**Background**
A city transport authority wants small electric passenger vans that run without a driver between a station, a hospital and outlying districts. Its lines are too thin for full-size buses, and drivers are scarce. The vans are bought by tender, 200 a year. This is a premium product: cost matters, but ride, safety and appearance come first.

**Goals**
- Carry 20 passengers, 1,700 kg in all, at least ten of them seated.
- Reach 90 km/h, and pull away fully laden on a 15% slope.
- Run 350 km on a charge, and recharge within an eight-hour night stop.
- Let people board from the road over a step of no more than 400 mm, through a doorway at least 1.0 m wide that opens within 5 s.
- Offer at least 100 litres of closed luggage space.
- Be recognised from afar, with no running gear in sight.

**Constraints**
- At most 8.2 m long, 2.4 m wide and 2.9 m high, to fit the depot.
- Gross mass at most 7,000 kg.
- Turn between walls 25 m apart.
- Charge from the depot's existing inductive floor pads, 22 kW each.
- No single electrical fault may take away steering, braking or the view of the road.
- A closing door may press on a person with no more than 150 N.
- Two ways out, on different sides, that work without power.
- Passengers must keep their survival space if the van rolls over.
- Service all year from −20 to +40 °C, on wet and salted roads, 16 hours a day.
- Boarding is always on the right.

**Design reasoning**

## Loads and energy

I budget 4,200 kg empty. The pieces add up to about 4,620 kg, an estimate still to be weighed, so I work with that: 4,620 + 1,700 = 6,320 kg, or 62 kN, and 15.5 kN a wheel if evenly shared.

I assume 0.35 kWh/km. 350 km then takes 123 kWh, or 136 kWh installed if 90% is usable. The 159 kWh fitted leave 20 kWh over, only 1.3 kW through a 16-hour day; what heating takes at −20 °C must be worked out.

## A low floor between two axles

The floor lies 350 mm above the road between axles 5,100 mm apart. Benches stand toward the axles, and five single seats between them; with four places a bench that makes 13 seats. The other seven people stand, and without a hold they could fall when the van brakes.

| Choice | Taken | Rejected |
|---|---|---|
| Energy | 30 modules in two layers under the floor, 159 kWh | One layer: 79.5 × 0.9 / 0.35 = 204 km. On the roof: 1,050 kg raised 2.2 m lifts the empty van's centre of gravity by 0.5 m |
| Ride height | Air struts that lower the van at stops | Fixed springs: either a 355 mm step with 6 mm of bump travel, or a 429 mm step |
| Door | Two leaves, 590 mm stroke each | One leaf, 1,180 mm: 5.9 s at 200 mm/s before it even speeds up |
| Drive | One rear unit on the frame | Hub motors: heavier wheels, and two inverters |
| Body | Welded steel tube with bonded skins | Pressed structural shell: more large tools for only 200 vans a year |

## Frame and roll-over rings

Two 60 × 200 × 10 sills carry the floor. With the whole weight spread between the axles, the moment is 62 × 5.1 / 8 = 39.5 kN m. The sill under the doorway has about 166,000 mm³ left at its tapped holes, so it sees 119 MPa, or 238 MPa in a 2 g bump, against 355 MPa. Fatigue at these holes and at the welds has yet to be calculated.

A ring of 60 × 80 × 6 tube stands at each side of the doorway. Its plastic moment is 30,200 mm³ × 355 MPa = 10.7 kN m. Two rings then resist 2 × 4 × 10.7 / 1.8 = 48 kN sideways at the roof, against an empty weight of 45 kN. The hoops add to this. That margin is thin and rests on an estimated mass: how far the rings bend into the passengers' space must be calculated before the roll-over test.

## Wheels that rise and steer behind the skirt

A strut works at 200 of a wishbone's 310 mm, so it carries 15.5 × 310 / 200 = 24 kN if the load is even, against 25 kN rated and 32 kN peak. That leaves almost nothing for an uneven one: the heaviest corner may weigh what its tyre carries, 2,180 kg or 21.4 kN, which puts 33 kN on the strut. The van needs struts rated for that, of about 230 mm bore; their room between axle plates, wheel and hoses must be worked out. At driving height the struts stand 48 mm out, which lifts the van 74 mm and leaves 80 mm of bump.

All eight wishbones are one part. The ball joint lies 10.8 mm off the middle, and turning the lower ones over gives 4° of caster.

Turning a standing wheel takes 0.8 × 15.5 kN × 0.09 m = 1.1 kN m; the lever follows from the 215 mm tyre and its 50 mm scrub radius. On a 195 mm arm, two wheels need 11 kN, and about 15 kN at full lock, where the inner wheel's lever shrinks. The rack gives 15 kN rated and 22 kN peak. One of its two motors alone, with 11 kN at peak, steers a moving van, but not a parked one at full lock. That needs stronger motors, or the buyer's word that such a van may roll as it steers.

## Traction

The drive unit's 6,000 N m peak gives 6,000 / 0.385 = 15.6 kN, or 25% of the weight. 15% needs about 9.7 kN, more than the rated 7.8 kN, so long climbs of that slope are out. 700 rpm at the wheels is 102 km/h.

## Door and hatch

The leaves slide behind the side skin on a profile rail. One motor and belt move both in opposite directions. Bringing 125 kg of leaves to 200 mm/s in half a second takes 50 N; to open, the motor's current is held to 150 N. In closing, the moving leaves push on top of the motor, so they close at 60 mm/s, in about 10 s, and the motor is held to 50 N. If rubber and person give way by 1 mm for each 10 N, the push peaks at 50 + √(50² + 10,000 × 125 × 0.06²) = 134 N. Only over the last 2 mm, with 1 mm or less between the edge seals, may the motor press them together with up to 150 N. Speed and limit are trimmed by measured force. The model doesn't have this gentler closing yet: its 200 mm/s and 150 N both ways would push with about 419 N, so the new limits must go into the door's control. A bolt locks each shut leaf, and either of two handles draws both bolts by cable.

The luggage hatch is in the nose. About 16 kg at 0.55 m asks for 86 N m; its two spindles give 120 N m rated.

## Two of everything that steers, stops or sees

Two converters and two backup batteries feed separate 48 V rails along opposite sills. Each rail has its own steering motor, brake circuit, computer and half of the cameras. The drive runs at 384 V, from three sealed trays that each have a contactor and fuse.

Cables and hoses pass the cross members in grommets. Each brake hose is clamped at the axle and hangs in a free bow, which pays out as the wheel drops and turns.

## Materials and processes for 200 vans a year

| Family | Material | Process | What it asks of the shape |
|---|---|---|---|
| Frame, door frames | S355 | Sawn, rolled or bent tube; cut plate; welded, painted | Constant sections, plane curves, flat plates |
| Wishbones, knuckles, steering arms | 7075-T6, aged on to T73 | Milled | Few holdings, rounded inner corners |
| Outer panels, seat shells | 5052-H32 | Drawn, trimmed, painted | Open forms without undercuts |
| Strips, side ribs, threshold | 6063-T6 | Sawn sections, some rolled | One section throughout |
| Light bars | Acrylic | Laser-cut | Flat bars, 20 mm thick |
| Floor | Plywood | Sawn | Planks that meet on cross members |
| Liners | ABS V0 | Cut, bent or vacuum-formed | Sheet forms |
| Door guide shoes | Acetal | Milled | A plain slot |

In salt, stressed 7075-T6 can crack, so the axle parts' stock is aged on to temper T73 before milling, which leaves it about 12% weaker. With a tyre's full 21.4 kN on its ball joint, 110 mm from the strut, an upper wishbone bends by 2.35 kN m. It has about 22,500 mm³ left at the strut's bolt, so it sees 105 MPa, or 209 MPa in a 2 g bump, against roughly 390 MPa. The knuckle's upper ear sees 95 and 190 MPa, and a steering arm about 50 MPa at the rack's peak. Braking and kerbs come on top, and the knuckle's thick block is weaker than plate, so the axle's strength is to be tested.

Bought complete: drive unit, half shafts, rack, hubs, brakes, wheels, struts, battery modules, heat pump, glass, door motor and locks, computers and cameras.

## Building and servicing it

1. Weld the frame in a jig, ream the wishbone pivots in line, and paint.
2. Lift in the rear axle; fit the rack and front corners.
3. Raise the battery trays and end bays from below. Each tray's power and coolant plugs enter floating sockets.
4. Fit hatch frame and door gear, then the cabin through the open right side.
5. Hang the leaves, then bond glass and skins on foam tape.

The trays come out downward. Deck plates in the floor reach the service plug and one backup battery's fuses. For a wheel change the nose valance comes off with six bolts, the tail's with four.

## Verdicts

| Target | Verdict |
|---|---|
| 20 people, 1,700 kg, ten seats | 13 seats; the load is missed until the van has larger struts, and frame and axle strength are to be tested |
| 90 km/h; 15% slope | Met by calculation: 102 km/h; 24% at peak torque |
| 350 km | To be tested; 143 / 0.35 = 409 km expected without heating |
| Eight-hour charge | To be tested; 159 / 22 = 7.2 h without taper |
| Step 400 mm | Met: 355 mm |
| Doorway 1.0 m, on the right, 5 s | Side and width met: 1,177 mm. Time to be tested; about 3.8 s with unlocking |
| 100 litres of luggage | Met: about 130 |
| Recognised from afar; hidden running gear | Recognition to be tested. Running gear nearly hidden at stops, where a rubber lip hangs to 52 mm above the road; missed when driving, as the lip is then at 126 mm and the feet of the tyres show. A lip that hid them would drag at stops: may they show? |
| 8.2 × 2.4 × 2.9 m | Met: 7.33 × 2.15 × 2.43 m, and 2.55 m high fully raised |
| 7,000 kg gross | 6,320 kg estimated; to be weighed |
| 25 m between walls | Met by calculation: about 21 m |
| 22 kW floor pads | Receiver fitted; to be tested |
| Single electrical fault | Missed for steering when parked at full lock; else to be tested, fault by fault |
| Door force 150 N | Missed as modelled; about 134 N expected with the gentler closing, to be tested |
| Two exits | Doorway, and a breakable left window with hammers; to be tested |
| Roll-over | To be tested |
| −20 to +40 °C, salt, 16 h a day | Missed in thick fog; else to be tested |
| Cost | Not costed; the tools for 29 outer panels weigh most |

Weak spots:
- The mass is 10% over my budget.
- No seat has a belt, though every seat needs one: missed. How seats, benches and floor hold a belted person must be worked out. For the sake of those who stand, the stop buttons brake on a ramp to only 0.15 g.
- Seven people stand without poles or straps, though all seven need them: missed. Where these hang, and what steel holds them, must be worked out.
- There is no wheelchair ramp. With a hospital on the line, I must ask the buyer which ramp the tender calls for.
- The doorway is 1,680 mm high, so many adults must stoop; the cabin has 1,861 mm. More height needs a higher arch, header and door gear; this is open with the buyer.
- Driving relies on cameras alone, so thick fog stops service. Radar on both 48 V rails must be added, behind plastic windows because the aluminium skin blocks it; its places and fields of view must be worked out, and tested in fog.
- Without a floor pad the van can't charge; does the buyer want a socket too?
- At full droop and lock a knuckle clears its wishbone by an estimated 2.4 mm, to be checked on the first axle.

For the buyer: the model that follows has no larger struts, stronger steering motors, poles, straps, belts, radar or gentler door closing. These, and the showing tyres, must be settled before I release it.

design.py (build123d, millimetres) builds the pieces and their assembly, and ends with product, the parts list, where each made piece names the folder of its shop programs. Its other words: bodies: what moves as one, the first standing still; joins: how the copies of a body hold; joints: a tree, each at 0 in the pose drawn; loops: pins that close a linkage; couples: gears, screws, belts and cables; rolls: how it runs on the floor; cables: drawn only; order: each copy with the way it comes from, and how far; show: about six seconds of the product at work; along: threaded on before the wire is fixed; carries: the load of its use; yearly: how many are made in a year; spec: the ratings, loads, sizes and flows of such a product; drives: what moves each axis; tools: tool points with their payload. Part 1 of 8:

FILE: design.py
"""Driverless electric van. x runs forward, y to its left, z up; the origin lies on the road under the middle of the doorway."""
import math
from collections import namedtuple
from functools import cache

from build123d import *


# ---- Outer form
HALF_W, PLAN_R = 1085, 65000  # half width at the hip; the sides are one long arc in plan
HIP_Z, HIP_R, BELT_Z, SHOULDER_R = 900, 12000, 1500, 4500  # the side's section: two arcs
NOSE_TIP, NOSE_LEAN = (4130, 190), 26
ROOF_ARCS = [(20000, 2), (4700, 15.3), (1710, 34.4), (4230, 11.5), (42600, 5.8)]  # centre line, nose to tail: radius, turn
CROWNS = [(26, 1420), (50, 1680), (82, 2280)]  # radius across the body, by the slope of the centre line
TAIL_X, TAIL_Z, TAIL_R, TAIL_LEAN = -3190, 1170, 1710, 26
TAIL_CROWN = 4000
VALANCE_Z, SKIRT_Z, SKIN_Z, GLASS_Z = (102, 202), 205, 400, 1510
VALANCE_LIP = 50  # the valance ends in a rubber lip, which gives way to a kerb or a ramp
SKIN = 2
GLASS, BOND, BUTT, SEAM = 5, 0.1, 0.18, 3  # pane, glue line, sealed butt seam, shut line and sealed gap round a pane
BEAD, BEAD_TAPE = 2, 2.3  # panes and side skins stand off their frames on foam tape, which takes up weld error and growth in the sun
EDGE_R, RIM = 20, 46  # the side skin turns over into a gold rim
STRIP_W = [(SKIN_Z, 480), (1190, 546), (1600, 560)]  # half width of the gold centre strip, by height
ARCH_Y, ARCH_FOOT, ARCH_LEAN, ARCH_TOP, ARCH_R, ARCH_DRAFT = 1065, 1652, 21.3, 2128, 490, 35  # the arch's chamfer is a cone, given at ARCH_Y
RECESS, WINDOW_OUT = 78, 15  # the leaves lie this far behind the hip; the left window stands a little further out
ROWS, ROW_H = [1196 + 73 * k for k in range(5)], 20  # strips and light bars
RIBS, RIB_H = [225 + 38 * k for k in range(5)], 6  # skirt ribs
LED_Y, LED_D, LAMP_DEPTH, LED_STRIP = 660, 10, 42, 4  # an LED strip lies potted behind each bar, fed through the band
LED_HOLES = [LED_D + play for play in (1, 1, 2 * BOND, 1, 1)]  # the middle hole locates a lamp; the others are ISO 273 medium, and are filled with its adhesive
EDGE_BREAK = 0.3  # cut sheet is deburred by hand before it is coated
FRONT_STRIP_L, FRONT_RIB_L = 1250, 1960
PANEL_X = 620  # bonded butt seams in the upper side skin
HATCH_Z, CARRIER_Z = 1150, 1200  # the black carrier of the long light bar lies between them
VALANCE_IN, VALANCE_T, VALANCE_NOSE, VALANCE_TAIL = 25, 4, (4020, 1500, 200), (-2870, 4000, 100)  # ends: tip, radius, corner radius
FAR = 5000

# ---- Chassis and body frame
FLOOR_Z, FLOOR_T, FLOOR_W = 350, 18, 890
DECK_Z = FLOOR_Z - FLOOR_T
SILL_Y, SILL_H, SILL_X, BAY_RAIL_T = 890, 200, 1980, 10
SILL_OUT, BELLY_Z = SILL_Y + 30, DECK_Z - SILL_H
BAY = 780
CROSS_X = [BAY * (k - 2.5) for k in range(6)]
BAY_X = [BAY * (k - 2) for k in range(5)]
BAY_BOLTS = [(x, s * SILL_Y) for s in (1, -1) for x in (-290, 0, 290)]
EDGE_X, EDGE_Y = BAY / 2 - 16, (-600, -200, 200, 600)  # the bay plates are screwed to the crossmembers too
EDGE_BOLTS = [(w * EDGE_X, y) for w in (1, -1) for y in EDGE_Y]
DUCT_D, DUCT_Y, DUCT_Z, MID_DUCT_Y = 25, 830, (190, 235, 280), (40, 90)  # cable ways through the crossmembers
HOOP_X, TAIL_HOOP_X, HOOP_CORNER, TAIL_HOOP_Z = 1790, -2577, 340, 720  # the tail hoop ends above the way of a rear wheel
BOW_X = [1000, 0, -1000, -1400]
RING_X, RING_D, RING_W, RING_CORNER = 1565, 60, 80, 260  # a ring frame at each side of the doorway keeps the cabin's room in a roll-over
RING_IN, RING_UNDER, RING_FOOT_T, RING_GUSSET_T = 120, 12, 20, 6  # the rings stand inside the leaves' way, and clear of the roof
BEARER_Y, BEARER_HALF, BEARER_DOWN = 745, 155, 0.6  # beside each hoop, whose corner falls away, a short bow carries the roof panes
TUBE, TAPE, TAPE_GAP = 40, 4.5, 4  # bows lie a tape's thickness under the skin
BOW_IN = SKIN + TAPE_GAP + TUBE / 2
HOOP_D = 30  # the hoops are shallow, and leave the leaves 10 of room
HOOP_IN = SKIN + TAPE_GAP + HOOP_D / 2
NOSE_BOWS = {"brow": (2450, 915), "lamp": (1700, 950), "hatch": (1200, 950), "bumper": (200, 855)}  # along the centre line; half span
TAIL_BOWS, STRUT_Y = [(150, 0), (167, 0), (181, 0), (180 + TAIL_LEAN, 155)], 560
CANT_Y, CANT_Z = 760, 2150
GUSSET_Y, PLATE_T = (715, 820), 4
POST_X, VALANCE_STAY_X = [-1200, 0, 1200], 600
VALANCE_LUG, VALANCE_LUG_Z = 25, 170  # nose and tail valance unscrew for a wheel change
VALANCE_TAB_X, TAB_T = 3110, 12  # the nose valance hangs on a tab behind each skirt too, ahead of the way of a wheel that is taken off
WALL_STAY_Y, WALL_BEAM_Z, WALL_BOLT_Y = 400, 1050, (-450, -330, 330, 450)  # the benches' backs bear on a beam in front, on an axle plate behind
DRIVING_CAMERAS = {"ahead": (1650, 8, 0), "corner": (1880, 0, 55), "tail": (1740, 15, 0)}  # behind the black glass: height, dip, outward turn
CAMERA_PAD, CAMERA_BOLTS, CAMERA_DIP = (-70, 100), (-8, 8), 25

# ---- Axles: a corner's sizes are from the kingpin at wheel centre height, y outward
FRONT_X, REAR_X, KINGPIN_Y, TYRE_R = 2700, -2400, 580, 385
BALL_Y, BALL_Z, CASTER = (-55, 20), 155, 4  # upper and lower ball joint: the steering axis leans in 13.6 degrees, and meets the road 50 inside a laden tyre's middle, 25 ahead of it
ARM_L, ARM_Z, ARM_T, ARM_SPAN, BALL_X = 310, BALL_Z * math.cos(math.radians(CASTER)), 40, 138, BALL_Z * math.sin(math.radians(CASTER))
PIVOT_Y, SHAFT_Y = [KINGPIN_Y + y - ARM_L for y in BALL_Y], KINGPIN_Y - ARM_L  # the wishbones' pivots, and the half shaft's inner joint
CHEEK_X, CHEEK_T, LUG_T = 142, 15, 8  # the axle plates' inner faces
CHEEK_OUT = CHEEK_X + CHEEK_T
PIVOT_SHIM, DRIVE_SHIM, PIVOT_WASHER = 2.4, 2, 6  # wishbones and drive unit go between the welded plates with room to spare, and are shimmed; the wishbones' shims set the caster
SPRING_IN, SPRING_L, DROOP, BUMP = 110, 540, 81, 4
DRIVING_HEIGHT = 48  # the van stands lowered for boarding; it drives with the struts so far out, which leaves a wheel 80 of bump and 51 of droop. Laden and on its bump stops, its lips clear a level road
BAR_X, BAR_Z, BAR_D, BAR_CLAMP_Y, BAR_CLAMP_BOLTS = 277, 303, 28, 295, (-36, 36)  # the front axle's anti-roll bar is about as stiff in roll as its springs
TOWER_Y, SPRING_Z = KINGPIN_Y + BALL_Y[0] - SPRING_IN, TYRE_R + ARM_Z + SPRING_L
TOWER_Z = SPRING_Z + 70
EYE_SLEEVE, SLIP_SLEEVE, SLEEVE_BORE = 28, 25, 16.2  # a strut's eyes turn on sleeves that the bolts clamp
KNUCKLE_W, EAR_Z, EAR_T, EAR_IN, WEB_Y = 75, 88, 30, [y - 32 for y in BALL_Y], (45, 80)
HUB_BORE, HUB_BOLTS = 92, [(x, z) for x in (-46, 46) for z in (-46, 46)]
EAR_CORNER, EAR_STEP = ((33, EAR_IN[1]), (KNUCKLE_W, 32)), (16, 10)  # the lower ear's corners are cut away and stepped: at full lock and droop it clears its wishbone
EAR_STEP_Y, EAR_STEP_R = 43, 10  # the step runs out sideways, short of the caliper's thread
EAR_ROOT_R = (10, 3)  # the ears' roots: upper, and lower beside its ball nut
SIDE_BOLTS, DOWEL_Y = (26, 54), 2
TIE_X, TIE_Y, TIE_DROP, TIE_EYE, RACK_TRAVEL = 195, -45, 35, 26, 105  # the steering arm stands on the upper ear, and the tie rod hangs under it
BALL_SHANK, TIE_SHANK, PIVOT_D = 24, 20, 25
RACK_X, RACK_Y = TIE_X * math.cos(math.radians(CASTER)) + EAR_Z * math.sin(math.radians(CASTER)), KINGPIN_Y + TIE_Y - ARM_L  # the tie rods lie level and square, like the wishbones
RACK_Z = TYRE_R + EAR_Z * math.cos(math.radians(CASTER)) - TIE_X * math.sin(math.radians(CASTER))
RACK_BOLTS = [(y, RACK_Z + z) for y in (-70, 70) for z in (-42, 68)]
DRIVE_BOLTS = [(y, TYRE_R + z) for y in (-150, 150) for z in (-85, 85)]
STUD_PCD, HUB_PILOT, HUB_FACE, WHEEL_FACE = 205, 161, 152, 160  # wheel fixing 6 x M18 on 205, pilot 161
RAIL_Y, LINK_Z, CRASH_Z = (170, 150), 195, 380  # the crash rails: front, rear
BRACE_Y = 210
WEB_IN, WEB_SLOTS, WEB_SLOT = BRACE_Y + 30, (1560, 1790), (120, 70)  # the axles' webs; cables cross the front ones through two slots
WEB_TOP, WEB_JAW_X, WEB_JAW_Z, WEB_JAW_R = (730, 690), 2405, (215, 275, 505, 585), 25  # front, rear; the front ones fork round the rack: the jaw's root, and the heights of its corners
SPACER_Z, LINE_X = 660, {5: 102, 4: 112}  # the lower spacers, and where on them the brake hose and the lead that go to a knuckle are clamped

# ---- Cooling and cabin air, in the tail
RADIATOR_X, RADIATOR_Z, DUCT_T = (-2842, -2797), (430, 1092), 2  # its fans draw from under the van, and blow through a duct and the lower slots of the tail panel
RADIATOR_Y, RADIATOR_BOLTS, FAN_Y, FAN_D = STRUT_Y - TUBE / 2 - DUCT_T, [(-2820, z) for z in (470, 1050)], 255, 400
LOUVRE, LOUVRE_Y, OUTLET_Z, INLET_Z = (200, 30), (-330, -110, 110, 330), range(500, 1030, 48), range(1730, 1830, 48)  # the cabin's fresh air comes in by the upper slots
AIR_BEARER_T = 6
AIR_X, AIR_Y, AIR_Z, AIR_BOLTS = (-2720, -2370), 450, (TOWER_Z + 40 + AIR_BEARER_T, 2050), [(x, y) for x in (-2450, -2670) for y in (250, -250)]
CEILING_DUCT, CEILING_DUCT_Y, CEILING_DUCT_X, RETURN_Z = (250, 50, 2), 195, 1400, (2045, 2185)  # two ducts lead it along the ceiling, and carry the headliner

# ---- Doors and hatch
OPEN = 590
LEAF_EDGE, LEAF_Z, LEAF_WAIST, LEAF_TOP, LEAF_T = 6, 210, 1165, 2100, 25
LEAF_IN, LEAF_TAPE_IN = RECESS + GLASS + BEAD + LEAF_T / 2, RECESS + GLASS + BEAD - BEAD_TAPE / 2
STILE_W, STILE_RIB_W, STILE_RIB_Z, LEAF_LINER_T = 80, 60, (395, 2020), 1.5  # the leaves' frames are steel; with its rib a stile bears 7 kN at mid height
WAIST_LIP, WAIST_LIP_X, SHIM_T = (6, 30), (915, 1615), 2  # the waist rail reaches the ring even when shut, and its lip runs in a guide there
LEAF_RAILS = {"bottom": (LEAF_Z + 25, 1640), "waist": (LEAF_WAIST, 1250), "top": (LEAF_TOP - 10, 720)}  # height, taped length
TRACK_Y, DRIVE_Z, BLOCK_X, BUFFER_L, STOP_T = 850, 2085, (75, 745), 30, 10  # door gear
CARRIAGE_X, CARRIAGE_T, CARRIAGE_SLOT, BLOCK_SHIM = (STOP_T / 2 + BUFFER_L, BLOCK_X[1] + 40), 5, 6, 1.5  # slots set a leaf's top in and out, shims its height and the squareness of its edge
BLOCK_H, BLOCK_BOLTS, TRACK_L = 28, [(x, y) for x in (-16, 16) for y in (-16, 16)], 1360  # profile rail EGR20, blocks EGH20CA
TRACK_HOLES = range(20, TRACK_L, 60)
TRACK_X, TRACK_Z, TRACK_END = STOP_T / 2 + 20, DRIVE_Z + CARRIAGE_T / 2 + BLOCK_SHIM + BLOCK_H, CARRIAGE_X[1] + OPEN + BUFFER_L
BUFFER_Y, CLAMP_L, CLAMP_BOLTS = (TRACK_Y - 12, TRACK_Y + 12), 30, (-12, 12)
PULLEY_X, PULLEY_R, BELT_Y, BELT_T, CLAMP_X = 800, 30, 802, 3, 130
MOTOR_BOLTS = [(x, z) for x in (-27, 27) for z in (-23, 23)]
SHOE_X, SHOE_BOLTS = (140, 850), (-20, 0, 20)  # shims under the shoes set its foot and waist
STEP_Y, STEP_W, STEP_T, STEP_BOLT_Z, STEP_BOLTS = 860, 88, 5, 302, range(-1350, 1351, 270)  # the threshold stands on the sill, and is screwed to its face
REVEAL_IN, REVEAL_T, REVEAL_FOOT, REVEAL_GAP, DOOR_SEAL_T = 60, 2, 611, 12, 14  # reveals lead from the liners' arches out to window and leaves
RELEASE_Z, RELEASE_Y, OUTER_RELEASE = 1450, 905, (700, -1011, 158)  # a handle in the front reveal, 1100 above the floor, and one outside behind the valance
LOCK_X, LOCK_BOLTS, LOCK_D, LOCK_THROW = 380, (-30, 30), 12, 16  # a bolt shoots into each shut leaf's carriage
SENSOR, SENSOR_Y = (200, 40, 14), 855  # a curtain of light falls from the header across the doorway
CARD, CARD_X, CARD_Z = (570, 765, 45, 2.5), 110, 395  # the trim card inside each leaf; the slot between it and the stile's rib is the leaf's grip
HATCH_BOW, HATCH_FOOT, HATCH_STAY_Y = (1020, 522), (400, 470), 400  # its two ribs, as the nose bows
HATCH_ARM_Y, HATCH_SWING, HATCH_CRANK, SPINDLE_BASE = 500, 75, 130, (2780, 1230)

# ---- Cabin
WALL_X, WALL_T, WALL_Z = 2231, 12, (830, 1330)
LINER_T, LINER_Z, LINER_TOP, LINER_LEAN = 3, 1150, 2035, 4.7
CEILING_Z, CEILING_W, CEILING_T, COVE_R = 2215, 540, 4, 360
CANT_WALL_T, CANT_WALL_HOLE, HAMMER_X = 3, (1150, 2240), 1050  # a wall above each header shuts the cabin off from the hollow sides
SEAT_X, SEAT_Y, SEAT_R, SEAT_TURN, SEAT_TILT = 810, (655, 215, -655), 220, 40, 34
SEAT_FRONT, SEAT_TOP, SEAT_NECK, SEAT_APEX, PAD_T = -535, 650, 450, (195, 340), 100
PAD_SEAMS, PAD_SEAM_D, PAD_SEAM_DEEP = (-300, 260), 24, 3  # the cover's seams across seat and back
FOOT_X, FOOT_BOLTS = -120, (-105, 105)
BENCH_X, BENCH_Z, BENCH_L, BENCH_TOP = 1720, 680, 1760, 1245
HEADREST_Y = (-600, -200, 200, 600)
SCREEN_Z, BUTTON, BULKHEAD_T, CABLE_Z = 1640, (440, 1520), 5, 2130
COVER_W, COVER_BOLTS = 2 * LOCK_X, (-300, 300)
FIREWALL_X, FIREWALL_T, BENCH_BOLT_X, BENCH_BOLT_Y = 1974, 3, 2005, (-750, -300, 300, 750)  # it shuts the room under a bench off from the wheels
GRILLE, GRILLE_Z, GRILLE_BOLTS = (1300, 286, 2), 515, [(y, z) for y in (-600, 0, 600) for z in (-130, 130)]  # air outlet and service cover in a bench's foot
DECK_PLATE_X, DECK_PLATE_D = 1450, 200
GUARD_Y, GUARD_Z = FLOOR_W - 6, DRIVE_Z - 9  # over the doorway the covers turn up into a lip that keeps fingers from the belt

# ---- Battery and electrics
MODULE, MODULE_PITCH, PACK_Y, MANIFOLD_T = (645, 284, 84), 285, 754, 16  # a tray's end walls stand at PACK_Y, left and right
TRAY_X, TRAY_H, TRAY_T, TRAY_R, TRAY_FLANGE, GASKET_T = 352, 172, 1.5, 2.5, 26, 1.5  # a sealed steel box, with 8 to spare at each side of its bay
LID_EDGE, LID_PITCH = 15, 87.5  # the screws stand close, so that the thin lid presses its gasket all round; their heads miss the seat rails
LID_BOLT_X, LID_BOLT_Y = ([LID_PITCH * (k - (n - 1) / 2) for k in range(n)] for n in (8, 17))
VENTS, VENT_D = [(x, 720) for x in (-200, -280)], 40  # a failing cell's gas leaves by two burst vents, down to the road
PLUG_HALF, PLUG_Z, DOCK_Y, DOCK_Z, DOCK_HALF, DOCK_BOLTS, DOCK_T = 80, (172, 232), (784, 816), 298, 65, (-85, 85), 6  # as a tray is lifted in, its plugs enter two docks on the sills
PAD_BAY, PAD_LEAD_X, DRAINS = BAY_X[1], -1228, [(x, y) for x in (-330, 330) for y in (-800, 800)]  # every bay drains; all in them is sealed to IP67
REAR_UNITS = {"junction": (0, 560), "converter a": (-170, 150), "converter b": (170, 150), "heat pump": (0, -380)}  # in their bay
FRONT_UNITS = {"battery a": (-200, 600), "battery b": (-200, -420), "brake": (180, 560), "compressor": (180, -420), "valves": (200, -690), "reservoir": (-20, 0, 90)}  # the reservoir is turned, between the webs
VESSEL_D, VESSEL_L, VESSELS = 120, 190, [(-160, -280), (160, -280), (160, -70)]  # on the heat pump: an expansion vessel for each coolant loop
HORN, HORN_Y, HORN_TAP = (120, 160, 60), sum(WALL_BOLT_Y[2:]) / 2, 22  # it hangs in two holes of the foremost axle plate, and sounds out under the nose
HORN_BOLTS = [y - HORN_Y for y in WALL_BOLT_Y[2:]]
WALL_UNITS = {"computer": (0, 570), "body controller": (0, 415), "air": (-410, 510)}  # on a firewall's dry side: y, z
SNOUTS = {"computer": ((-65, -35), 165), "body controller": ((18, 40), 165), "air": ((30, 120), 120)}  # what reaches through it, sealed: heights, half width
UNIT_BOLTS, BOARD_AT, BOARD, BOARD_T, BOARD_HOLES = (-50, 50), (370, 520), (120, 80), 1.6, [(x, y) for x in (-54, 54) for y in (-34, 34)]
COVER_POSTS, POST_L, SNOUT_L = (-66, 66), 50, 25
PLUGS, PORT_Z = {"supply": (-34, 32), "CAN": (40, 32), "computer": (-42, -29), "stop": (-28, -29), "fan": (-14, -29), "valves": (37, -31)}, 27  # on the board
LEAD_OUT, LEAD_D = {"supply": 110, "CAN": 110, "stop": -140, "fan": -110, "valves": -110}, 22  # beside the board, where these leads pass the firewall with their plugs on


# ==== The outer form


def sin(a):
    return math.sin(math.radians(a))


def cos(a):
    return math.cos(math.radians(a))


def tan(a):
    return math.tan(math.radians(a))


def polar(centre, r, a):
    return centre[0] + r * cos(a), centre[1] + r * sin(a)


def solve(f, lo, hi):
    """Where f changes sign between lo and hi."""
    for _ in range(50):
        mid = (lo + hi) / 2
        lo, hi = (mid, hi) if (f(mid) > 0) == (f(lo) > 0) else (lo, mid)
    return lo


def flank(z, inset=0, x=0):
    """Half width of the body at height z and station x, inset under the paint."""
    knee = math.asin((BELT_Z - HIP_Z) / HIP_R)
    if z <= BELT_Z - inset * math.sin(knee):
        y = HALF_W - HIP_R + math.sqrt((HIP_R - inset) ** 2 - (z - HIP_Z) ** 2)
    else:
        cy, cz = polar((HALF_W - HIP_R, HIP_Z), HIP_R - SHOULDER_R, math.degrees(knee))
        y = cy + math.sqrt((SHOULDER_R - inset) ** 2 - (z - cz) ** 2)
    return HALF_W - PLAN_R + math.sqrt((y + PLAN_R - HALF_W) ** 2 - x * x)


def lean(z):
    """How far the side leans in at height z, in degrees."""
    return math.degrees(math.atan(flank(z - 0.5) - flank(z + 0.5)))


def spine(s):
    """The roof's centre line, s along it from the skirt's tip: x, z, slope of its normal, radius across."""
    at, a = NOSE_TIP, NOSE_LEAN
    for k, (r, turn) in enumerate(ROOF_ARCS):
        step = math.degrees(s / r) if k == len(ROOF_ARCS) - 1 else min(math.degrees(s / r), turn)
        at, a, s = polar(polar(at, -r, a), r, a + step), a + step, s - r * math.radians(step)
        if abs(s) < 1e-6:
            break
    (a0, r0), (a1, r1) = CROWNS[:2] if a < CROWNS[1][0] else CROWNS[1:]
    return *at, a, 1 / (1 / r0 + (1 / r1 - 1 / r0) * min(max((a - a0) / (a1 - a0), 0), 1))


def roof(s, y=0, inset=0):
    """x and z of the roof and nose surface, s along the centre line and y beside it."""
    x, z, a, crown = spine(s)
    return polar((x, z), math.sqrt((crown - inset) ** 2 - y * y) - crown, a)


def at_x(x, y=0, inset=0):
    return solve(lambda s: roof(s, y, inset)[0] - x, -300, 9000)


def at_z(z, y=0, inset=0):
    return solve(lambda s: roof(s, y, inset)[1] - z, -600, 4200)


def tail(a, down=0, y=0, inset=0):
    """x and z of the tail's surface at the slope a, and so far on down its straight foot."""
    x, z = polar((TAIL_X + TAIL_R, TAIL_Z), TAIL_R - TAIL_CROWN + math.sqrt((TAIL_CROWN - inset) ** 2 - y * y), a)
    return polar((x, z), down, a + 90)


def tail_x(z, y):
    """How far back the tail lies at height z and y beside the middle."""
    foot = 180 + TAIL_LEAN
    along = lambda t: tail(min(t, foot), max(t - foot, 0) * 30, y)
    return along(solve(lambda t: along(t)[1] - z, 120, 240))[0]


def arch(z, y=ARCH_Y):
    """Half width of the door arch on its straight legs, at the depth y."""
    return ARCH_FOOT - (z - SKIN_Z) * tan(ARCH_LEAN) - (ARCH_Y - y) * tan(ARCH_DRAFT) / cos(ARCH_LEAN)


def flank_section(inset, inner):
    """The side's section, closed toward the middle at y = inner."""
    knee = BELT_Z - inset * (BELT_Z - HIP_Z) / HIP_R
    with BuildSketch(Plane.YZ) as section:
        with BuildLine():
            ThreePointArc(*[(flank(z, inset), z) for z in (0, HIP_Z, knee)])
            ThreePointArc(*[(flank(z, inset), z) for z in (knee, 2000, 2600)])
            Polyline((flank(2600, inset), 2600), (inner, 2600), (inner, 0), (flank(0, inset), 0))
        make_face()
    return section.sketch


def crown_section(x, z, a, crown, inset, half=1120, depth=900):
    """The arc across roof, nose or tail, closed toward the inside."""
    drop = crown - math.sqrt((crown - inset) ** 2 - half**2)
    with BuildSketch(Plane((x, 0, z), x_dir=(0, 1, 0), z_dir=(sin(a), 0, -cos(a)))) as section:
        with BuildLine():
            ThreePointArc((-half, -drop), (0, -inset), (half, -drop))
            Polyline((half, -drop), (half, -depth), (-half, -depth), (-half, -drop))
        make_face()
    return section.sketch


@cache
def side_body(inset):
    """All that lies inside the left side."""
    axis = Axis((0, HALF_W - PLAN_R, 0), (0, 0, 1))
    with BuildPart() as part:
        revolve(flank_section(inset, -1300).rotate(axis, -4), axis, 8)
    return part.part


@cache
def straight_body(inset):
    """The side's middle section, drawn straight: what the leaves slide along."""
    with BuildPart() as part:
        extrude(flank_section(inset, 0), FAR, both=True)
    return part.part


@cache
def roof_body(inset):
    """All that lies under nose and roof."""
    stations = range(-300, 9000, 250)
    with BuildPart() as part:
        loft([crown_section(*spine(s), inset) for s in stations])
        with BuildSketch(Plane.XZ):
            core = [roof(s, 0, 780) for s in stations[1:-1:2]]
            Polygon(*core, (-3500, core[-1][1]), (-3500, -500), (core[0][0], -500), align=None)
        extrude(amount=1110, both=True)
    return part.part


@cache
def tail_body(inset):
    """All that lies ahead of the tail."""
    centre, top, foot = (TAIL_X + TAIL_R, TAIL_Z), 120, 180 + TAIL_LEAN
    section = lambda a: crown_section(*tail(a), a, TAIL_CROWN, inset, half=1150)
    with BuildPart() as part:
        revolve(section(top), Axis((centre[0], 0, centre[1]), (0, -1, 0)), foot - top)
        extrude(section(foot), 700, dir=(sin(TAIL_LEAN), 0, -cos(TAIL_LEAN)))
        with BuildSketch(Plane.XZ):
            Polygon((FAR, -200), (FAR, 2700), (-1950, 2700), (-2750, 1500), (-2750, 800), (-2250, -200), align=None)
        extrude(amount=1140, both=True)
    return part.part


@cache
def hull(inset):
    """The body from just right of the middle to its left side, with the rounded crease, open to the rear."""
    with BuildPart() as part:
        add(roof_body(inset))
        add(side_body(inset), mode=Mode.INTERSECT)
        with Locations((-3400, -40, 100 - inset)):
            Box(8000, 1300, 2600, align=Align.MIN, mode=Mode.INTERSECT)
        crease = [e for e in part.edges() if (e @ 0.5).Y > 800 and abs((e @ 1 - e @ 0).X) > 20 and abs((e @ 1 - e @ 0).Z) > 20]
        fillet(crease, EDGE_R - inset)
    return part.part


def window(x=(-FAR, FAR), y=(-FAR, FAR), z=(-FAR, FAR)):
    """A box between the given limits."""
    return Solid.make_box(x[1] - x[0], y[1] - y[0], z[1] - z[0], Plane((x[0], y[0], z[0])))


def arch_sketch(inset=0, plane=Plane.XZ):
    """The door arch in side view, drawn in by inset."""
    half, top = lambda z: arch(z) - inset / cos(ARCH_LEAN), ARCH_TOP - inset
    with BuildSketch(plane) as outline:
        Polygon((-half(0), 0), (half(0), 0), (half(top), top), (-half(top), top), align=None)
        fillet(outline.vertices().group_by(Axis.Y)[-1], ARCH_R - inset)
    return outline.sketch


@cache
def arch_body(grow=0):
    """The cone that the arch's chamfer lies on."""
    with BuildPart() as part:
        loft([arch_sketch((ARCH_Y - y) * tan(ARCH_DRAFT) - grow / cos(ARCH_DRAFT), Plane.XZ.offset(-y)) for y in (860, 1130)], ruled=True)
    return part.part


ARCH_CORNER = arch(ARCH_TOP - ARCH_R) - ARCH_R / cos(ARCH_LEAN), ARCH_TOP - ARCH_R  # the centre of its upper corner


@cache
def doorway():
    """What the arch takes out of the side skin, trimmed straight across."""
    mouth = (arch_body() & side_body(SKIN + 1)).faces().sort_by(Axis.Y)[-2:]
    return [Solid.extrude(face, (0, 20, 0)) for face in mouth]


@cache
def inside_rim(gap=0):
    """All that lies inside the left rim's edge, which is trimmed in plan."""
    def edge(s):
        y = solve(lambda y: flank(roof(s, y)[1], RIM + gap, roof(s, y)[0]) - y, 700, HALF_W)
        return roof(s, y)[0], y

    points = [edge(s) for s in range(0, 9000, 150)]
    with BuildPart() as part:
        with BuildSketch():
            with BuildLine():
                Spline(*points)
                Polyline(points[-1], (points[-1][0], -HALF_W), (FAR, -HALF_W), (FAR, points[0][1]), points[0])
            make_face()
        extrude(amount=2600, dir=(0, 0, 1))
    return part.part


@cache
def ahead_of_tail():
    """The side skin is trimmed in side view, and stands as a low rim round the tail too."""
    def edge(a, down=0):
        return tail(a, down, solve(lambda y: flank(tail(a, down, y)[1], RIM, TAIL_X) - y, 700, HALF_W))

    points = [edge(a) for a in range(134, 180 + TAIL_LEAN + 1, 6)] + [edge(180 + TAIL_LEAN, down) for down in (150, 300, 450)]
    with BuildPart() as part:
        with BuildSketch(Plane.XZ):
            with BuildLine():
                Spline(*points)
                Polyline(points[-1], (FAR, points[-1][1]), (FAR, 2600), (points[0][0], 2600), points[0])
            make_face()
        extrude(amount=1200, both=True)
    return part.part


@cache
def strip_body(grow):
    """The room of the gold centre strip, seen from the front."""
    (z0, y0), (z1, y1), (z2, y2) = [(z, y + grow) for z, y in STRIP_W]
    with BuildPart() as part:
        with BuildSketch(Plane.YZ):
            with BuildLine():
                Polyline((0, 0), (y0, 0), (y0, z0))
                ThreePointArc((y0, z0), (y1, z1), (y2, z2))
                Polyline((y2, z2), (y2, 2600), (0, 2600))
                mirror(about=Plane.YZ)
            make_face()
        extrude(amount=FAR, both=True)
    return part.part


def mirrored(shape, plane=Plane.XZ):
    with BuildPart() as part:
        add(shape.mirror(plane))
    return part.part


# ==== Skins, glass and trim


@cache
def side_shell():
    """The whole left side skin with its rim and arch, before it is divided."""
    with BuildPart() as part:
        add(hull(0))
        add(hull(SKIN), mode=Mode.SUBTRACT)
        add(inside_rim(), mode=Mode.SUBTRACT)
        add(ahead_of_tail(), mode=Mode.INTERSECT)
        add(doorway(), mode=Mode.SUBTRACT)
    return part.part


@cache
def side_panel(x, z):
    with BuildPart() as part:
        add(side_shell())
        add(window(x=x, z=z), mode=Mode.INTERSECT)
    return part.part


def edge_break(face, edge):
    """What deburring takes off one trimmed edge of a skin's face."""
    def section(k, beyond=0):
        at, along = edge @ k, edge % k
        out = face.normal_at(at)
        inward = out.cross(along) * math.copysign(1, out.cross(along).dot(face.center() - at))
        return Wire.make_polygon([at + along * beyond + (inward * u + out * v) * EDGE_BREAK for u, v in ((3, 2), (-2, -3), (-2, 2))])

    return Solid.make_loft([section(0, -SKIN), *[section(k / 16) for k in range(1, 16)], section(1, SKIN)])


@cache
def lower_side(x):
    """A side skin under the belt; its upright edges at the arch and the tail are broken on both faces."""
    with BuildPart() as part:
        add(side_panel(x, LOWER))
        upright = lambda edge: abs((edge @ 1 - edge @ 0).Z) > SKIN_Z and edge.center().X < ARCH_FOOT
        add([edge_break(face, edge) for face in part.faces().sort_by(SortBy.AREA)[-2:] for edge in face.edges().filter_by(upright)], mode=Mode.SUBTRACT)
    return part.part


def roof_panel(x=(2000, FAR), z=(SKIN_Z, FAR), gap=0):
    """A length of the gold centre strip."""
    with BuildPart() as part:
        add(roof_body(0))
        add(window(x=x, y=(-700, 700), z=z), mode=Mode.INTERSECT)
        add(roof_body(SKIN), mode=Mode.SUBTRACT)
        add(strip_body(-gap), mode=Mode.INTERSECT)
        if x[0] < TAIL_X:
            add(roof_end(), mode=Mode.INTERSECT)
    return part.part


def roof_end():
    """The roof is trimmed in plan, where its underside meets the tail."""
    edge = lambda y: (tail(solve(lambda a: tail(a, 0, y)[1] - roof(at_x(tail(a, 0, y)[0], y, SKIN), y, SKIN)[1], 125, 170), 0, y)[0], y)
    with BuildPart() as part:
        with BuildSketch():
            with BuildLine():
                ThreePointArc(edge(-600), edge(0), edge(600))
                Polyline(edge(600), (0, 600), (0, -600), edge(-600))
            make_face()
        extrude(amount=2600, dir=(0, 0, 1))
    return part.part


@cache
def band(x, z=(GLASS_Z, FAR), thick=GLASS):
    """A length of the left black band; its underside is level with that of the skins."""
    gap = SEAM if thick == GLASS else BUTT
    with BuildPart() as part:
        add(roof_body(SKIN - thick))
        add(window(x=x, y=(400, FAR), z=z), mode=Mode.INTERSECT)
        add(roof_body(SKIN), mode=Mode.SUBTRACT)
        add(strip_body(gap), mode=Mode.SUBTRACT)
        add(inside_rim(gap), mode=Mode.INTERSECT)
        if x[0] < TAIL_X:
            add(tail_body(0), mode=Mode.INTERSECT)
    return part.part


@cache
def tail_band(z, thick):
    """The left band runs on down the tail"""
    gap = SEAM if thick == GLASS else BUTT
    with BuildPart() as part:
        add(tail_body(SKIN - thick))
        add(window(x=(-FAR, -2400), y=(400, FAR), z=z), mode=Mode.INTERSECT)
        add(tail_body(SKIN), mode=Mode.SUBTRACT)
        add(strip_body(gap), mode=Mode.SUBTRACT)
        add(hull(SKIN + gap), mode=Mode.INTERSECT)
    return part.part


def end_skirt(body, x, left):
    with BuildPart() as part:
        add(body(0))
        add(window(x=x, z=SKIRT), mode=Mode.INTERSECT)
        add(body(SKIN), mode=Mode.SUBTRACT)
        add(left, mode=Mode.INTERSECT)
        add(left.mirror(Plane.XZ), mode=Mode.INTERSECT)
    return part.part


@cache
def arch_trim():
    """The front half of the left arch's chamfer, from the skin in to the window."""
    with BuildPart() as part:
        add(arch_body(SKIN))
        add(window(x=(BUTT / 2, FAR), z=(SKIN_Z, FAR)), mode=Mode.INTERSECT)
        add(arch_body(), mode=Mode.SUBTRACT)
        add(side_body(SKIN + BOND), mode=Mode.INTERSECT)
        add(Pos(0, WINDOW_OUT + BOND, 0) * straight_body(RECESS), mode=Mode.SUBTRACT)
    return part.part


@cache
def level(body, z):
    """The body's plan at the height z, laid on z = 0."""
    return Pos(0, 0, -z) * (body & window(z=(z, FAR))).faces().filter_by(Plane.XY).sort_by(Axis.Z)[0]


def blade(plan, stand, keep, thick, both=False, side_gap=BOND, channel=None):
    """A flat bar that follows a plan and stands off it: light bars and the skirt's end ribs. keep: the corners of what is left of it;
    channel: the span across the van over which its back is set off for an LED strip."""
    with BuildPart() as part:
        with BuildSketch():
            add(Pos(*stand) * plan)
            add(Pos(math.copysign(BOND, stand[0]), side_gap) * plan, mode=Mode.SUBTRACT)
            Polygon(*keep, align=None, mode=Mode.INTERSECT)
            if channel:
                add(Pos(math.copysign(LED_STRIP, stand[0]), 0) * plan & window(y=channel), mode=Mode.SUBTRACT)
            if both:
                mirror(about=Plane.XZ)
        extrude(amount=thick, dir=(0, 0, 1))
    return part.part


def corners(x, y):
    return (x[0], y[0]), (x[1], y[0]), (x[1], y[1]), (x[0], y[1])


def strip_edge(z):
    """Half width of the centre strip at the light bars."""
    (z0, y0), (z1, y1) = STRIP_W[1:]
    return y0 + (y1 - y0) * (z - z0) / (z1 - z0) + SEAM


def front_light(row):
    """A lens across the band and round the corner; the lowest crosses the whole nose. Its LED strip is potted in the wedge between it and the leaning skin."""
    z = ROWS[row]
    return blade(level(hull(0), z - ROW_H / 2), (14, 9), corners((strip_start(z) + FRONT_STRIP_L + SEAM, FAR), (strip_edge(z) if row else 0, FAR)), ROW_H, not row)


def rear_light(row):
    """The same rows in red on the tail"""
    z = ROWS[row]
    inner, outer = strip_edge(z) if row else 0, flank(z, 4, TAIL_X)
    return blade(level(tail_body(0), z - ROW_H / 2), (-16, 0), corners((-FAR, -2500), (inner, outer)), ROW_H, not row, 0, (inner + 40, outer - 80))


def end_rib(half, way):
    """A rib round nose or tail, from its left half; the two edges that stand out that way are broken."""
    with BuildPart() as part:
        add(half)
        chamfer([edge for face in part.faces() if face.normal_at().dot(way) > 0.3 for edge in face.edges().filter_by(Plane.XY)], EDGE_BREAK)
        mirror(about=Plane.XZ)
    return part.part


def nose_rib(row):
    z = RIBS[row] - RIB_H / 2
    return end_rib(blade(level(hull(0), z), (9, 6), corners((strip_start(RIBS[row]) + FRONT_RIB_L + SEAM, FAR), (0, FAR)), RIB_H, side_gap=0.4), X + Y)


def strip_start(z):
    return arch(z, flank(z, 0, arch(z))) + 6


SKIRT, LOWER, UPPER = (SKIRT_Z, SKIN_Z - BUTT), (SKIN_Z, BELT_Z), (BELT_Z + SEAM, FAR)
AHEAD, BEHIND = (0, FAR), (-FAR, 0)
ROOF_SEAMS = [HOOP_X, BOW_X[1], BOW_X[3], -FAR]
GLASS_SEAMS = [FAR, HOOP_X + TUBE, BOW_X[0], BOW_X[2], -FAR]


def between(seams, k):
    return seams[k + 1] + SEAM / 2, seams[k] - SEAM / 2


def make_front_side_left():
    return lower_side(AHEAD)


def make_rear_side_left():
    return lower_side(BEHIND)


def make_front_shoulder_left():
    return side_panel((PANEL_X, FAR), UPPER)


def make_header_left():
    return side_panel((BUTT - PANEL_X, PANEL_X - BUTT), UPPER)


def make_rear_shoulder_left():
    return side_panel((-FAR, -PANEL_X), UPPER)


def make_front_skirt_left():
    return side_panel(AHEAD, SKIRT)


def make_rear_skirt_left():
    return side_panel(BEHIND, SKIRT)


def lamp_frame(depth):
    """A lamp lies square to the left band, along the row of its five holes. depth gives the band's x at a height and a y."""
    at = lambda z, y=LED_Y: Vector(depth(z, y), y, z)
    row, beside = at(ROWS[-1]) - at(ROWS[0]), at(ROWS[2], LED_Y + 5) - at(ROWS[2], LED_Y - 5)
    frame = Plane(at(ROWS[2]), x_dir=row, z_dir=beside.cross(row) * math.copysign(1, at(ROWS[2]).X))
    return frame, [frame.to_local_coords(at(z)) for z in ROWS]


FRONT_LAMP, REAR_LAMP = lamp_frame(lambda z, y: roof(at_z(z, y), y)[0]), lamp_frame(tail_x)


def pierced(panel, frame, tips):
    with BuildPart() as part:
        add(panel)
        for tip, d in zip(tips, LED_HOLES):
            with Locations(frame), Locations((tip.X, 0, tip.Z)):
                Cylinder(d / 2, 20, mode=Mode.SUBTRACT)
    return part.part


def make_nose_band_left():
    return pierced(band((2000, FAR), (SKIN_Z, GLASS_Z - BUTT), SKIN), *FRONT_LAMP)


def make_tail_band_left():
    return pierced(tail_band((SKIN_Z, GLASS_Z - BUTT), SKIN), *REAR_LAMP)


def make_nose_glass_left():
    return band(between(GLASS_SEAMS, 0), (GLASS_Z + SEAM, FAR))


def make_front_glass_left():
    return band(between(GLASS_SEAMS, 1))


def make_middle_glass_left():
    return band(between(GLASS_SEAMS, 2))


def make_rear_glass_left():
    return band(between(GLASS_SEAMS, 3))


def make_tail_glass_left():
    return tail_band((GLASS_Z + SEAM, FAR), GLASS)


def make_front_side_right():
    return mirrored(make_front_side_left())


def make_rear_side_right():
    return mirrored(make_rear_side_left())


def make_front_shoulder_right():
    return mirrored(make_front_shoulder_left())


def make_header_right():
    return mirrored(make_header_left())


def make_rear_shoulder_right():
    return mirrored(make_rear_shoulder_left())


def make_front_skirt_right():
    return mirrored(make_front_skirt_left())


def make_rear_skirt_right():
    return mirrored(make_rear_skirt_left())


def make_nose_band_right():
    return mirrored(make_nose_band_left())


def make_tail_band_right():
    return mirrored(make_tail_band_left())


def make_nose_glass_right():
    return mirrored(make_nose_glass_left())


def make_front_glass_right():
    return mirrored(make_front_glass_left())


def make_middle_glass_right():
    return mirrored(make_middle_glass_left())


def make_rear_glass_right():
    return mirrored(make_rear_glass_left())


def make_tail_glass_right():
    return mirrored(make_tail_glass_left())


def make_nose_panel():
    return roof_panel((HOOP_X + SEAM / 2, FAR), (CARRIER_Z, FAR))


def make_lamp_carrier():
    return roof_panel(z=(HATCH_Z, CARRIER_Z - BUTT))


def make_hatch():
    return roof_panel(z=(SKIN_Z + SEAM, HATCH_Z - SEAM), gap=SEAM)


def make_front_roof():
    return roof_panel(between(ROOF_SEAMS, 0))


def make_middle_roof():
    return roof_panel(between(ROOF_SEAMS, 1))


def make_rear_roof():
    return roof_panel(between(ROOF_SEAMS, 2))


LOUVRES, LOUVRE_R = [(y, z) for y in LOUVRE_Y for z in (*OUTLET_Z, *INLET_Z)], 10


def louvre(y, z):
    """One slot through the tail, along x; its mouth is broken all round."""
    def rim(grow, depth):
        with BuildSketch(Plane.YZ) as outline, Locations((y, z)):
            RectangleRounded(LOUVRE[0] + 2 * grow, LOUVRE[1] + 2 * grow, LOUVRE_R + grow)
        return Wire([Edge.make_spline([(depth(p), p.Y, p.Z) for p in edge.positions([k / 4 for k in range(5)])]) for edge in outline.sketch.edges()])

    under, square = lambda inset: lambda p: tail_x(p.Z, p.Y) + inset, lambda inset: lambda p: tail_x(z, y) + inset
    return Solid.make_loft([rim(0, square(LOUVRE[1])), rim(0, under(EDGE_BREAK)), rim(2 * EDGE_BREAK, under(-EDGE_BREAK)), rim(2 * EDGE_BREAK, square(-LOUVRE[1]))], ruled=True)


def make_tail_panel():
    with BuildPart() as part:
        add(tail_body(0))
        add(window(x=(-FAR, -2400), y=(-700, 700), z=(SKIN_Z, FAR)), mode=Mode.INTERSECT)
        add(tail_body(SKIN), mode=Mode.SUBTRACT)
        add(strip_body(0), mode=Mode.INTERSECT)
        add(roof_body(SKIN + BUTT), mode=Mode.INTERSECT)
        add([louvre(y, z) for y, z in LOUVRES], mode=Mode.SUBTRACT)
    return part.part


def make_nose_skirt():
    return end_skirt(roof_body, (3000, FAR), inside_rim(BUTT))


def make_tail_skirt():
    return end_skirt(tail_body, (-FAR, -2400), side_body(SKIN + BUTT))


def make_arch_trim_a():
    return arch_trim()


def make_arch_trim_b():
    return mirrored(arch_trim(), Plane.YZ)


def make_arch_seal():
    """A pressure-sensitive rubber edge fills the gap to a leaf, round its strips and ribs, and stops the leaf when it is touched"""
    with BuildPart() as part:
        add(arch_body(10))
        add(window(z=(LEAF_Z + 2, FAR)), mode=Mode.INTERSECT)
        add(arch_body(-1), mode=Mode.SUBTRACT)
        add(Pos(0, WINDOW_OUT, 0) * straight_body(RECESS), mode=Mode.INTERSECT)
        add(straight_body(RECESS - 0.5), mode=Mode.SUBTRACT)
        for heights, half, stand in ((ROWS, ROW_H / 2 + 1, 9), (RIBS, RIB_H / 2 + 1, 4)):
            add([window(y=(0, flank(z, RECESS - stand)), z=(z - half, z + half)) for z in heights], mode=Mode.SUBTRACT)
    return part.part


CHAMFER = Plane((ARCH_FOOT, ARCH_Y, SKIN_Z), x_dir=(sin(ARCH_LEAN), 0, -cos(ARCH_LEAN)), z_dir=(cos(ARCH_DRAFT) * cos(ARCH_LEAN), -sin(ARCH_DRAFT), cos(ARCH_DRAFT) * sin(ARCH_LEAN)))


def make_skirt_trim():
    """The arch's chamfer runs on down through the skirt; it is drawn in the chamfer's plane."""
    outer, inner = lambda z: solve(lambda y: flank(z, SKIN + BOND, arch(z, y)) - y, 900, HALF_W), lambda z: flank(z, RECESS - WINDOW_OUT - 5)
    edge = lambda z, y: tuple(CHAMFER.to_local_coords(Vector(arch(z, y(z)), y(z), z)))[:2]
    return plate([edge(SKIRT_Z, inner), edge(SKIRT_Z, outer), edge(SKIN_Z - 1, outer), edge(SKIN_Z - 1, inner)], SKIN)


def make_tail_rib():
    return end_rib(blade(level(tail_body(0), RIBS[0] + RIB_H / 2), (-8, 0), corners((-FAR, -2500), (0, flank(RIBS[0], 4, TAIL_X))), RIB_H, side_gap=0), -X)


def make_front_light_a():
    return front_light(0)


def make_front_light_b():
    return front_light(1)


def make_front_light_c():
    return front_light(2)


def make_front_light_d():
    return front_light(3)


def make_front_light_e():
    return front_light(4)


def make_rear_light_a():
    return rear_light(0)


def make_rear_light_b():
    return rear_light(1)


def make_rear_light_c():
    return rear_light(2)


def make_rear_light_d():
    return rear_light(3)


def make_rear_light_e():
    return rear_light(4)


def make_nose_rib_a():
    return nose_rib(0)


def make_nose_rib_b():
    return nose_rib(1)


def make_nose_rib_c():
    return nose_rib(2)


def make_nose_rib_d():
    return nose_rib(3)


def make_nose_rib_e():
    return nose_rib(4)


def make_rear_strip_a():
    return curved(rear_bar(STRIP_BAR, ROWS[0]))


def make_rear_strip_b():
    return curved(rear_bar(STRIP_BAR, ROWS[1]))


def make_rear_strip_c():
    return curved(rear_bar(STRIP_BAR, ROWS[2]))


def make_rear_strip_d():
    return curved(rear_bar(STRIP_BAR, ROWS[3]))


def make_rear_strip_e():
    return curved(rear_bar(STRIP_BAR, ROWS[4]))


def make_rear_rib_a():
    return curved(rear_bar(RIB_BAR, RIBS[0]))


def make_rear_rib_b():
    return curved(rear_bar(RIB_BAR, RIBS[1]))


def make_rear_rib_c():
    return curved(rear_bar(RIB_BAR, RIBS[2]))


def make_rear_rib_d():
    return curved(rear_bar(RIB_BAR, RIBS[3]))


def make_rear_rib_e():
    return curved(rear_bar(RIB_BAR, RIBS[4]))


def make_window_strip_a():
    return sawn(window_strip(ROWS[0]))


def make_window_strip_b():
    return sawn(window_strip(ROWS[1]))


def make_window_strip_c():
    return sawn(window_strip(ROWS[2]))


def make_window_strip_d():
    return sawn(window_strip(ROWS[3]))


def make_window_strip_e():
    return sawn(window_strip(ROWS[4]))


# ==== Stock: sawn and bent sections, flat and folded sheet

Cut = namedtuple("Cut", "section length start end holes", defaults=(0, 0, ()))  # along x; start and end are mitres
Bent = namedtuple("Bent", "section steps start heading", defaults=((0, 0), 0))  # in the xy plane; steps are (radius, turn) or (0, straight length)
Folded = namedtuple("Folded", "thick width legs turns radius holes windows", defaults=((), ()))  # straight legs along x, folded about y

Bore = namedtuple("Bore", "at along d depth kind sink", defaults=("drill", 0))  # kind: drill, ream, tap (through) or blind (tapped); sink: a countersink's diameter
PITCH = {3: 0.5, 4: 0.7, 5: 0.8, 6: 1, 8: 1.25, 10: 1.5, 12: 1.75, 16: 2}
X, Y, Z = Vector(1, 0, 0), Vector(0, 1, 0), Vector(0, 0, 1)


def box(w, h, wall):
    return {"type": "box", "w": w, "h": h, "wall": wall, "r": 2 * wall}


def flat_bar(w, h):
    return {"type": "rect", "w": w, "h": h, "r": 0}


def shaped(*outline):
    return {"type": "polygon", "outline": [list(p) for p in outline]}


def profile(section, plane=Plane.YZ):
    with BuildSketch(plane) as sketch:
        if section["type"] == "polygon":
            Polygon(*map(tuple, section["outline"]), align=None)
        elif section["type"] == "rect":
            Rectangle(section["w"], section["h"])
        elif section["type"] == "round":
            Circle(section["d"] / 2)
        else:
            w, h, wall, r = (section[k] for k in ("w", "h", "wall", "r"))
            RectangleRounded(w, h, r)
            RectangleRounded(w - 2 * wall, h - 2 * wall, r - wall, mode=Mode.SUBTRACT)
    return sketch.sketch


def rod(d, at, along, length):
    return Solid.make_cylinder(d / 2, length, Plane(at, z_dir=along))


def drilled(holes):
    """What the holes take away; a blind thread's core hole runs three pitches deeper."""
    return [rod(h.d, h.at, h.along, h.depth) for h in holes] + [rod(h.d - PITCH[h.d], h.at, h.along, h.depth + 3 * PITCH[h.d]) for h in holes if h.kind == "blind"] + [
        Solid.make_cone(h.sink / 2, 0, h.sink / 2, Plane(h.at, z_dir=h.along)) for h in holes if h.sink]


def sawn(cut):
    with BuildPart() as part:
        extrude(profile(cut.section, Plane.YZ.offset(-200)), cut.length + 400, dir=X)
        split(bisect_by=Plane((0, 0, 0), z_dir=(1, -tan(cut.start), 0)))
        split(bisect_by=Plane((cut.length, 0, 0), z_dir=(-1, tan(cut.end), 0)))
        for hole in drilled(cut.holes):
            add(hole, mode=Mode.SUBTRACT)
    return part.part


def walk(at, heading, steps):
    for r, turn in steps:
        at, heading = (polar(polar(at, r, heading + 90), r, heading + turn - 90), heading + turn) if r else (polar(at, turn, heading), heading)
    return at, heading


def curved(bent):
    arcs, section = [], profile(bent.section, Plane.XY).face()
    for k, (r, turn) in enumerate(bent.steps):
        at, heading = walk(bent.start, bent.heading, bent.steps[:k])
        start = Plane((*at, 0), x_dir=(-sin(heading), cos(heading), 0), z_dir=(cos(heading), sin(heading), 0))
        arcs.append(Solid.revolve(start * section, turn, Axis((*polar(at, r, heading + 90), 0), Z)) if r else Solid.extrude(start * section, start.z_dir * turn))
    with BuildPart() as part:
        add(arcs[0].fuse(*arcs[1:], glue=True) if arcs[1:] else arcs)
    return part.part


def symmetric(section, half):
    """A bent piece with its middle at the origin, from the steps of one half."""
    (x, y), heading = walk((0, 0), 0, half)
    return Bent(section, [*half[:0:-1], (half[0][0], 2 * half[0][1]), *half[1:]], (-x, y), -heading)


def bow(section, r, half_span):
    return symmetric(section, [(r, math.degrees(math.asin(half_span / r)))])


def rounded_corner(c1, r1, c2, r2, r, pick, straight=0):
    """The slopes at which a corner of radius r, with a straight before and after it, leaves one arc and meets the next; pick chooses between the two such corners."""
    d, a, b = math.dist(c1, c2), math.hypot(r1 - r, straight), math.hypot(r2 - r, straight)
    toward, spread = bearing(c1, c2), math.degrees(math.acos((a * a + d * d - b * b) / (2 * a * d)))
    centre = max((polar(c1, a, toward + s * spread) for s in (1, -1)), key=pick)
    return bearing(c1, centre) + math.degrees(math.asin(straight / a)), bearing(c2, centre) - math.degrees(math.asin(straight / b))


def bearing(p, q):
    return math.degrees(math.atan2(q[1] - p[1], q[0] - p[0]))


def plate(outline, thick, holes=(), corner=0, cutouts=(), bores=()):
    """A flat piece on z = 0. holes: (x, y, d); cutouts: outlines of windows."""
    with BuildPart() as part:
        with BuildSketch() as sketch:
            Polygon(*anticlockwise(outline), align=None)
            for cutout in cutouts:
                Polygon(*anticlockwise(cutout), align=None, mode=Mode.SUBTRACT)
            if corner:
                fillet(sketch.vertices(), corner)
            for x, y, d in holes:
                with Locations((x, y)):
                    Circle(d / 2, mode=Mode.SUBTRACT)
        extrude(amount=thick, dir=Z)
        for hole in drilled(bores):
            add(hole, mode=Mode.SUBTRACT)
    return part.part


def anticlockwise(points):
    points = list(points)
    return points if sum(a[0] * b[1] - a[1] * b[0] for a, b in zip(points, points[1:] + points[:1])) > 0 else points[::-1]


def both_sides(half):
    return [*half, *[(-x, y) for x, y in half[::-1]]]


def folded(sheet):
    """The first leg lies on z = 0 from the origin along x; a positive turn folds up. holes: (leg, along it, y, d); windows: (leg, span along it, span in y)."""
    t, at, heading = sheet.thick, (0, 0), 0
    with BuildPart() as part:
        for k, leg in enumerate(sheet.legs):
            face = Plane((at[0], 0, at[1]), x_dir=(cos(heading), 0, sin(heading)), z_dir=(-sin(heading), 0, cos(heading)))
            add(face * plate(corners((0, leg), (-sheet.width / 2, sheet.width / 2)), t, [h[1:] for h in sheet.holes if h[0] == k], cutouts=[corners(*w[1:]) for w in sheet.windows if w[0] == k]))
            at = polar(at, leg, heading)
            if k < len(sheet.turns):
                turn = sheet.turns[k]
                r = sheet.radius + t if turn > 0 else -sheet.radius
                centre, middle = polar(at, r, heading + 90), polar(at, t / 2, heading + 90)
                end = Plane((middle[0], 0, middle[1]), x_dir=Y, z_dir=face.x_dir)
                revolve(profile(flat_bar(sheet.width, t), end), Axis((centre[0], 0, centre[1]), (0, -math.copysign(1, turn), 0)), abs(turn))
                at, heading = walk(at, heading, [(r, turn)])
    return part.part


def tub_form(length, width, depth, inset, below=0):
    """A drafted, rounded block on z = 0: the outside of a formed tub, or with inset its inside."""
    draft, grow = 4, below * tan(4) - inset
    with BuildPart() as part:
        with BuildSketch(Plane.XY.offset(-below)):
            RectangleRounded(length + 2 * grow, width + 2 * grow, min(width / 6, 36) + grow)
        extrude(amount=depth - inset + below, taper=draft)
        fillet(part.edges().group_by(Axis.Z)[-1], min(depth / 4, 12) - inset)
    return part.part


def tub(length, width, depth, wall, ports=()):
    with BuildPart() as part:
        add(tub_form(length, width, depth, 0))
        add(tub_form(length, width, depth, wall, 5), mode=Mode.SUBTRACT)
        for hole in drilled(ports):
            add(hole, mode=Mode.SUBTRACT)
    return part.part


def turned(outline, plane=Plane.XZ, axis=Axis.Z):
    """A round piece from its half section."""
    with BuildPart() as part:
        with BuildSketch(plane):
            Polygon(*anticlockwise(outline), align=None)
        revolve(axis=axis)
    return part.part


def place(at, x=X, z=Z):
    return Location(Plane(at, x_dir=x, z_dir=z))


def xz(a):
    return Vector(cos(a), 0, sin(a))


def strut(section, p, facing_p, q, facing_q, holes=()):
    """A tube from p to q in side view, mitred to the faces there, whose normals have the given slopes; and where it goes for any y."""
    slope = bearing(p, q)
    mitre = lambda facing: (slope - facing + 90) % 180 - 90
    return Cut(section, math.dist(p, q), mitre(facing_p), mitre(facing_q), holes), lambda y: place((p[0], y, p[1]), xz(slope), -Y)


def bow_place(apex, a):
    """Puts a bow across the van, its middle at apex and its back toward the slope a."""
    return place((apex[0], 0, apex[1]), Y, xz(a).cross(Y))


def across(x, side, thick):
    """Puts a plate drawn in (y, z) across the van from x on, on the left (1) or right (-1)."""
    return place((x if side > 0 else x + thick, 0, 0), Y * side, X * side)


def along(y, thick):
    """Puts a plate drawn in (x, z) along the van from y outward."""
    return place((0, y + thick if y > 0 else y, 0), X, -Y)


SIDES, TURNS = (1, -1), (Location(), Rot(0, 0, 180))
RAIL_BOX, BOW_BOX, SIDE_BOX, LEAF_BOX = box(60, 60, 4), box(TUBE, TUBE, 2), box(30, 40, 2), box(LEAF_T, 40, 2)
TAPE_BAR, BEAD_BAR = flat_bar(TAPE, 24), flat_bar(BEAD_TAPE, 26)
STRIP_BAR = shaped((0, -ROW_H / 2), (0, ROW_H / 2), (-8, ROW_H / 2 - 4), (-8, 4 - ROW_H / 2))
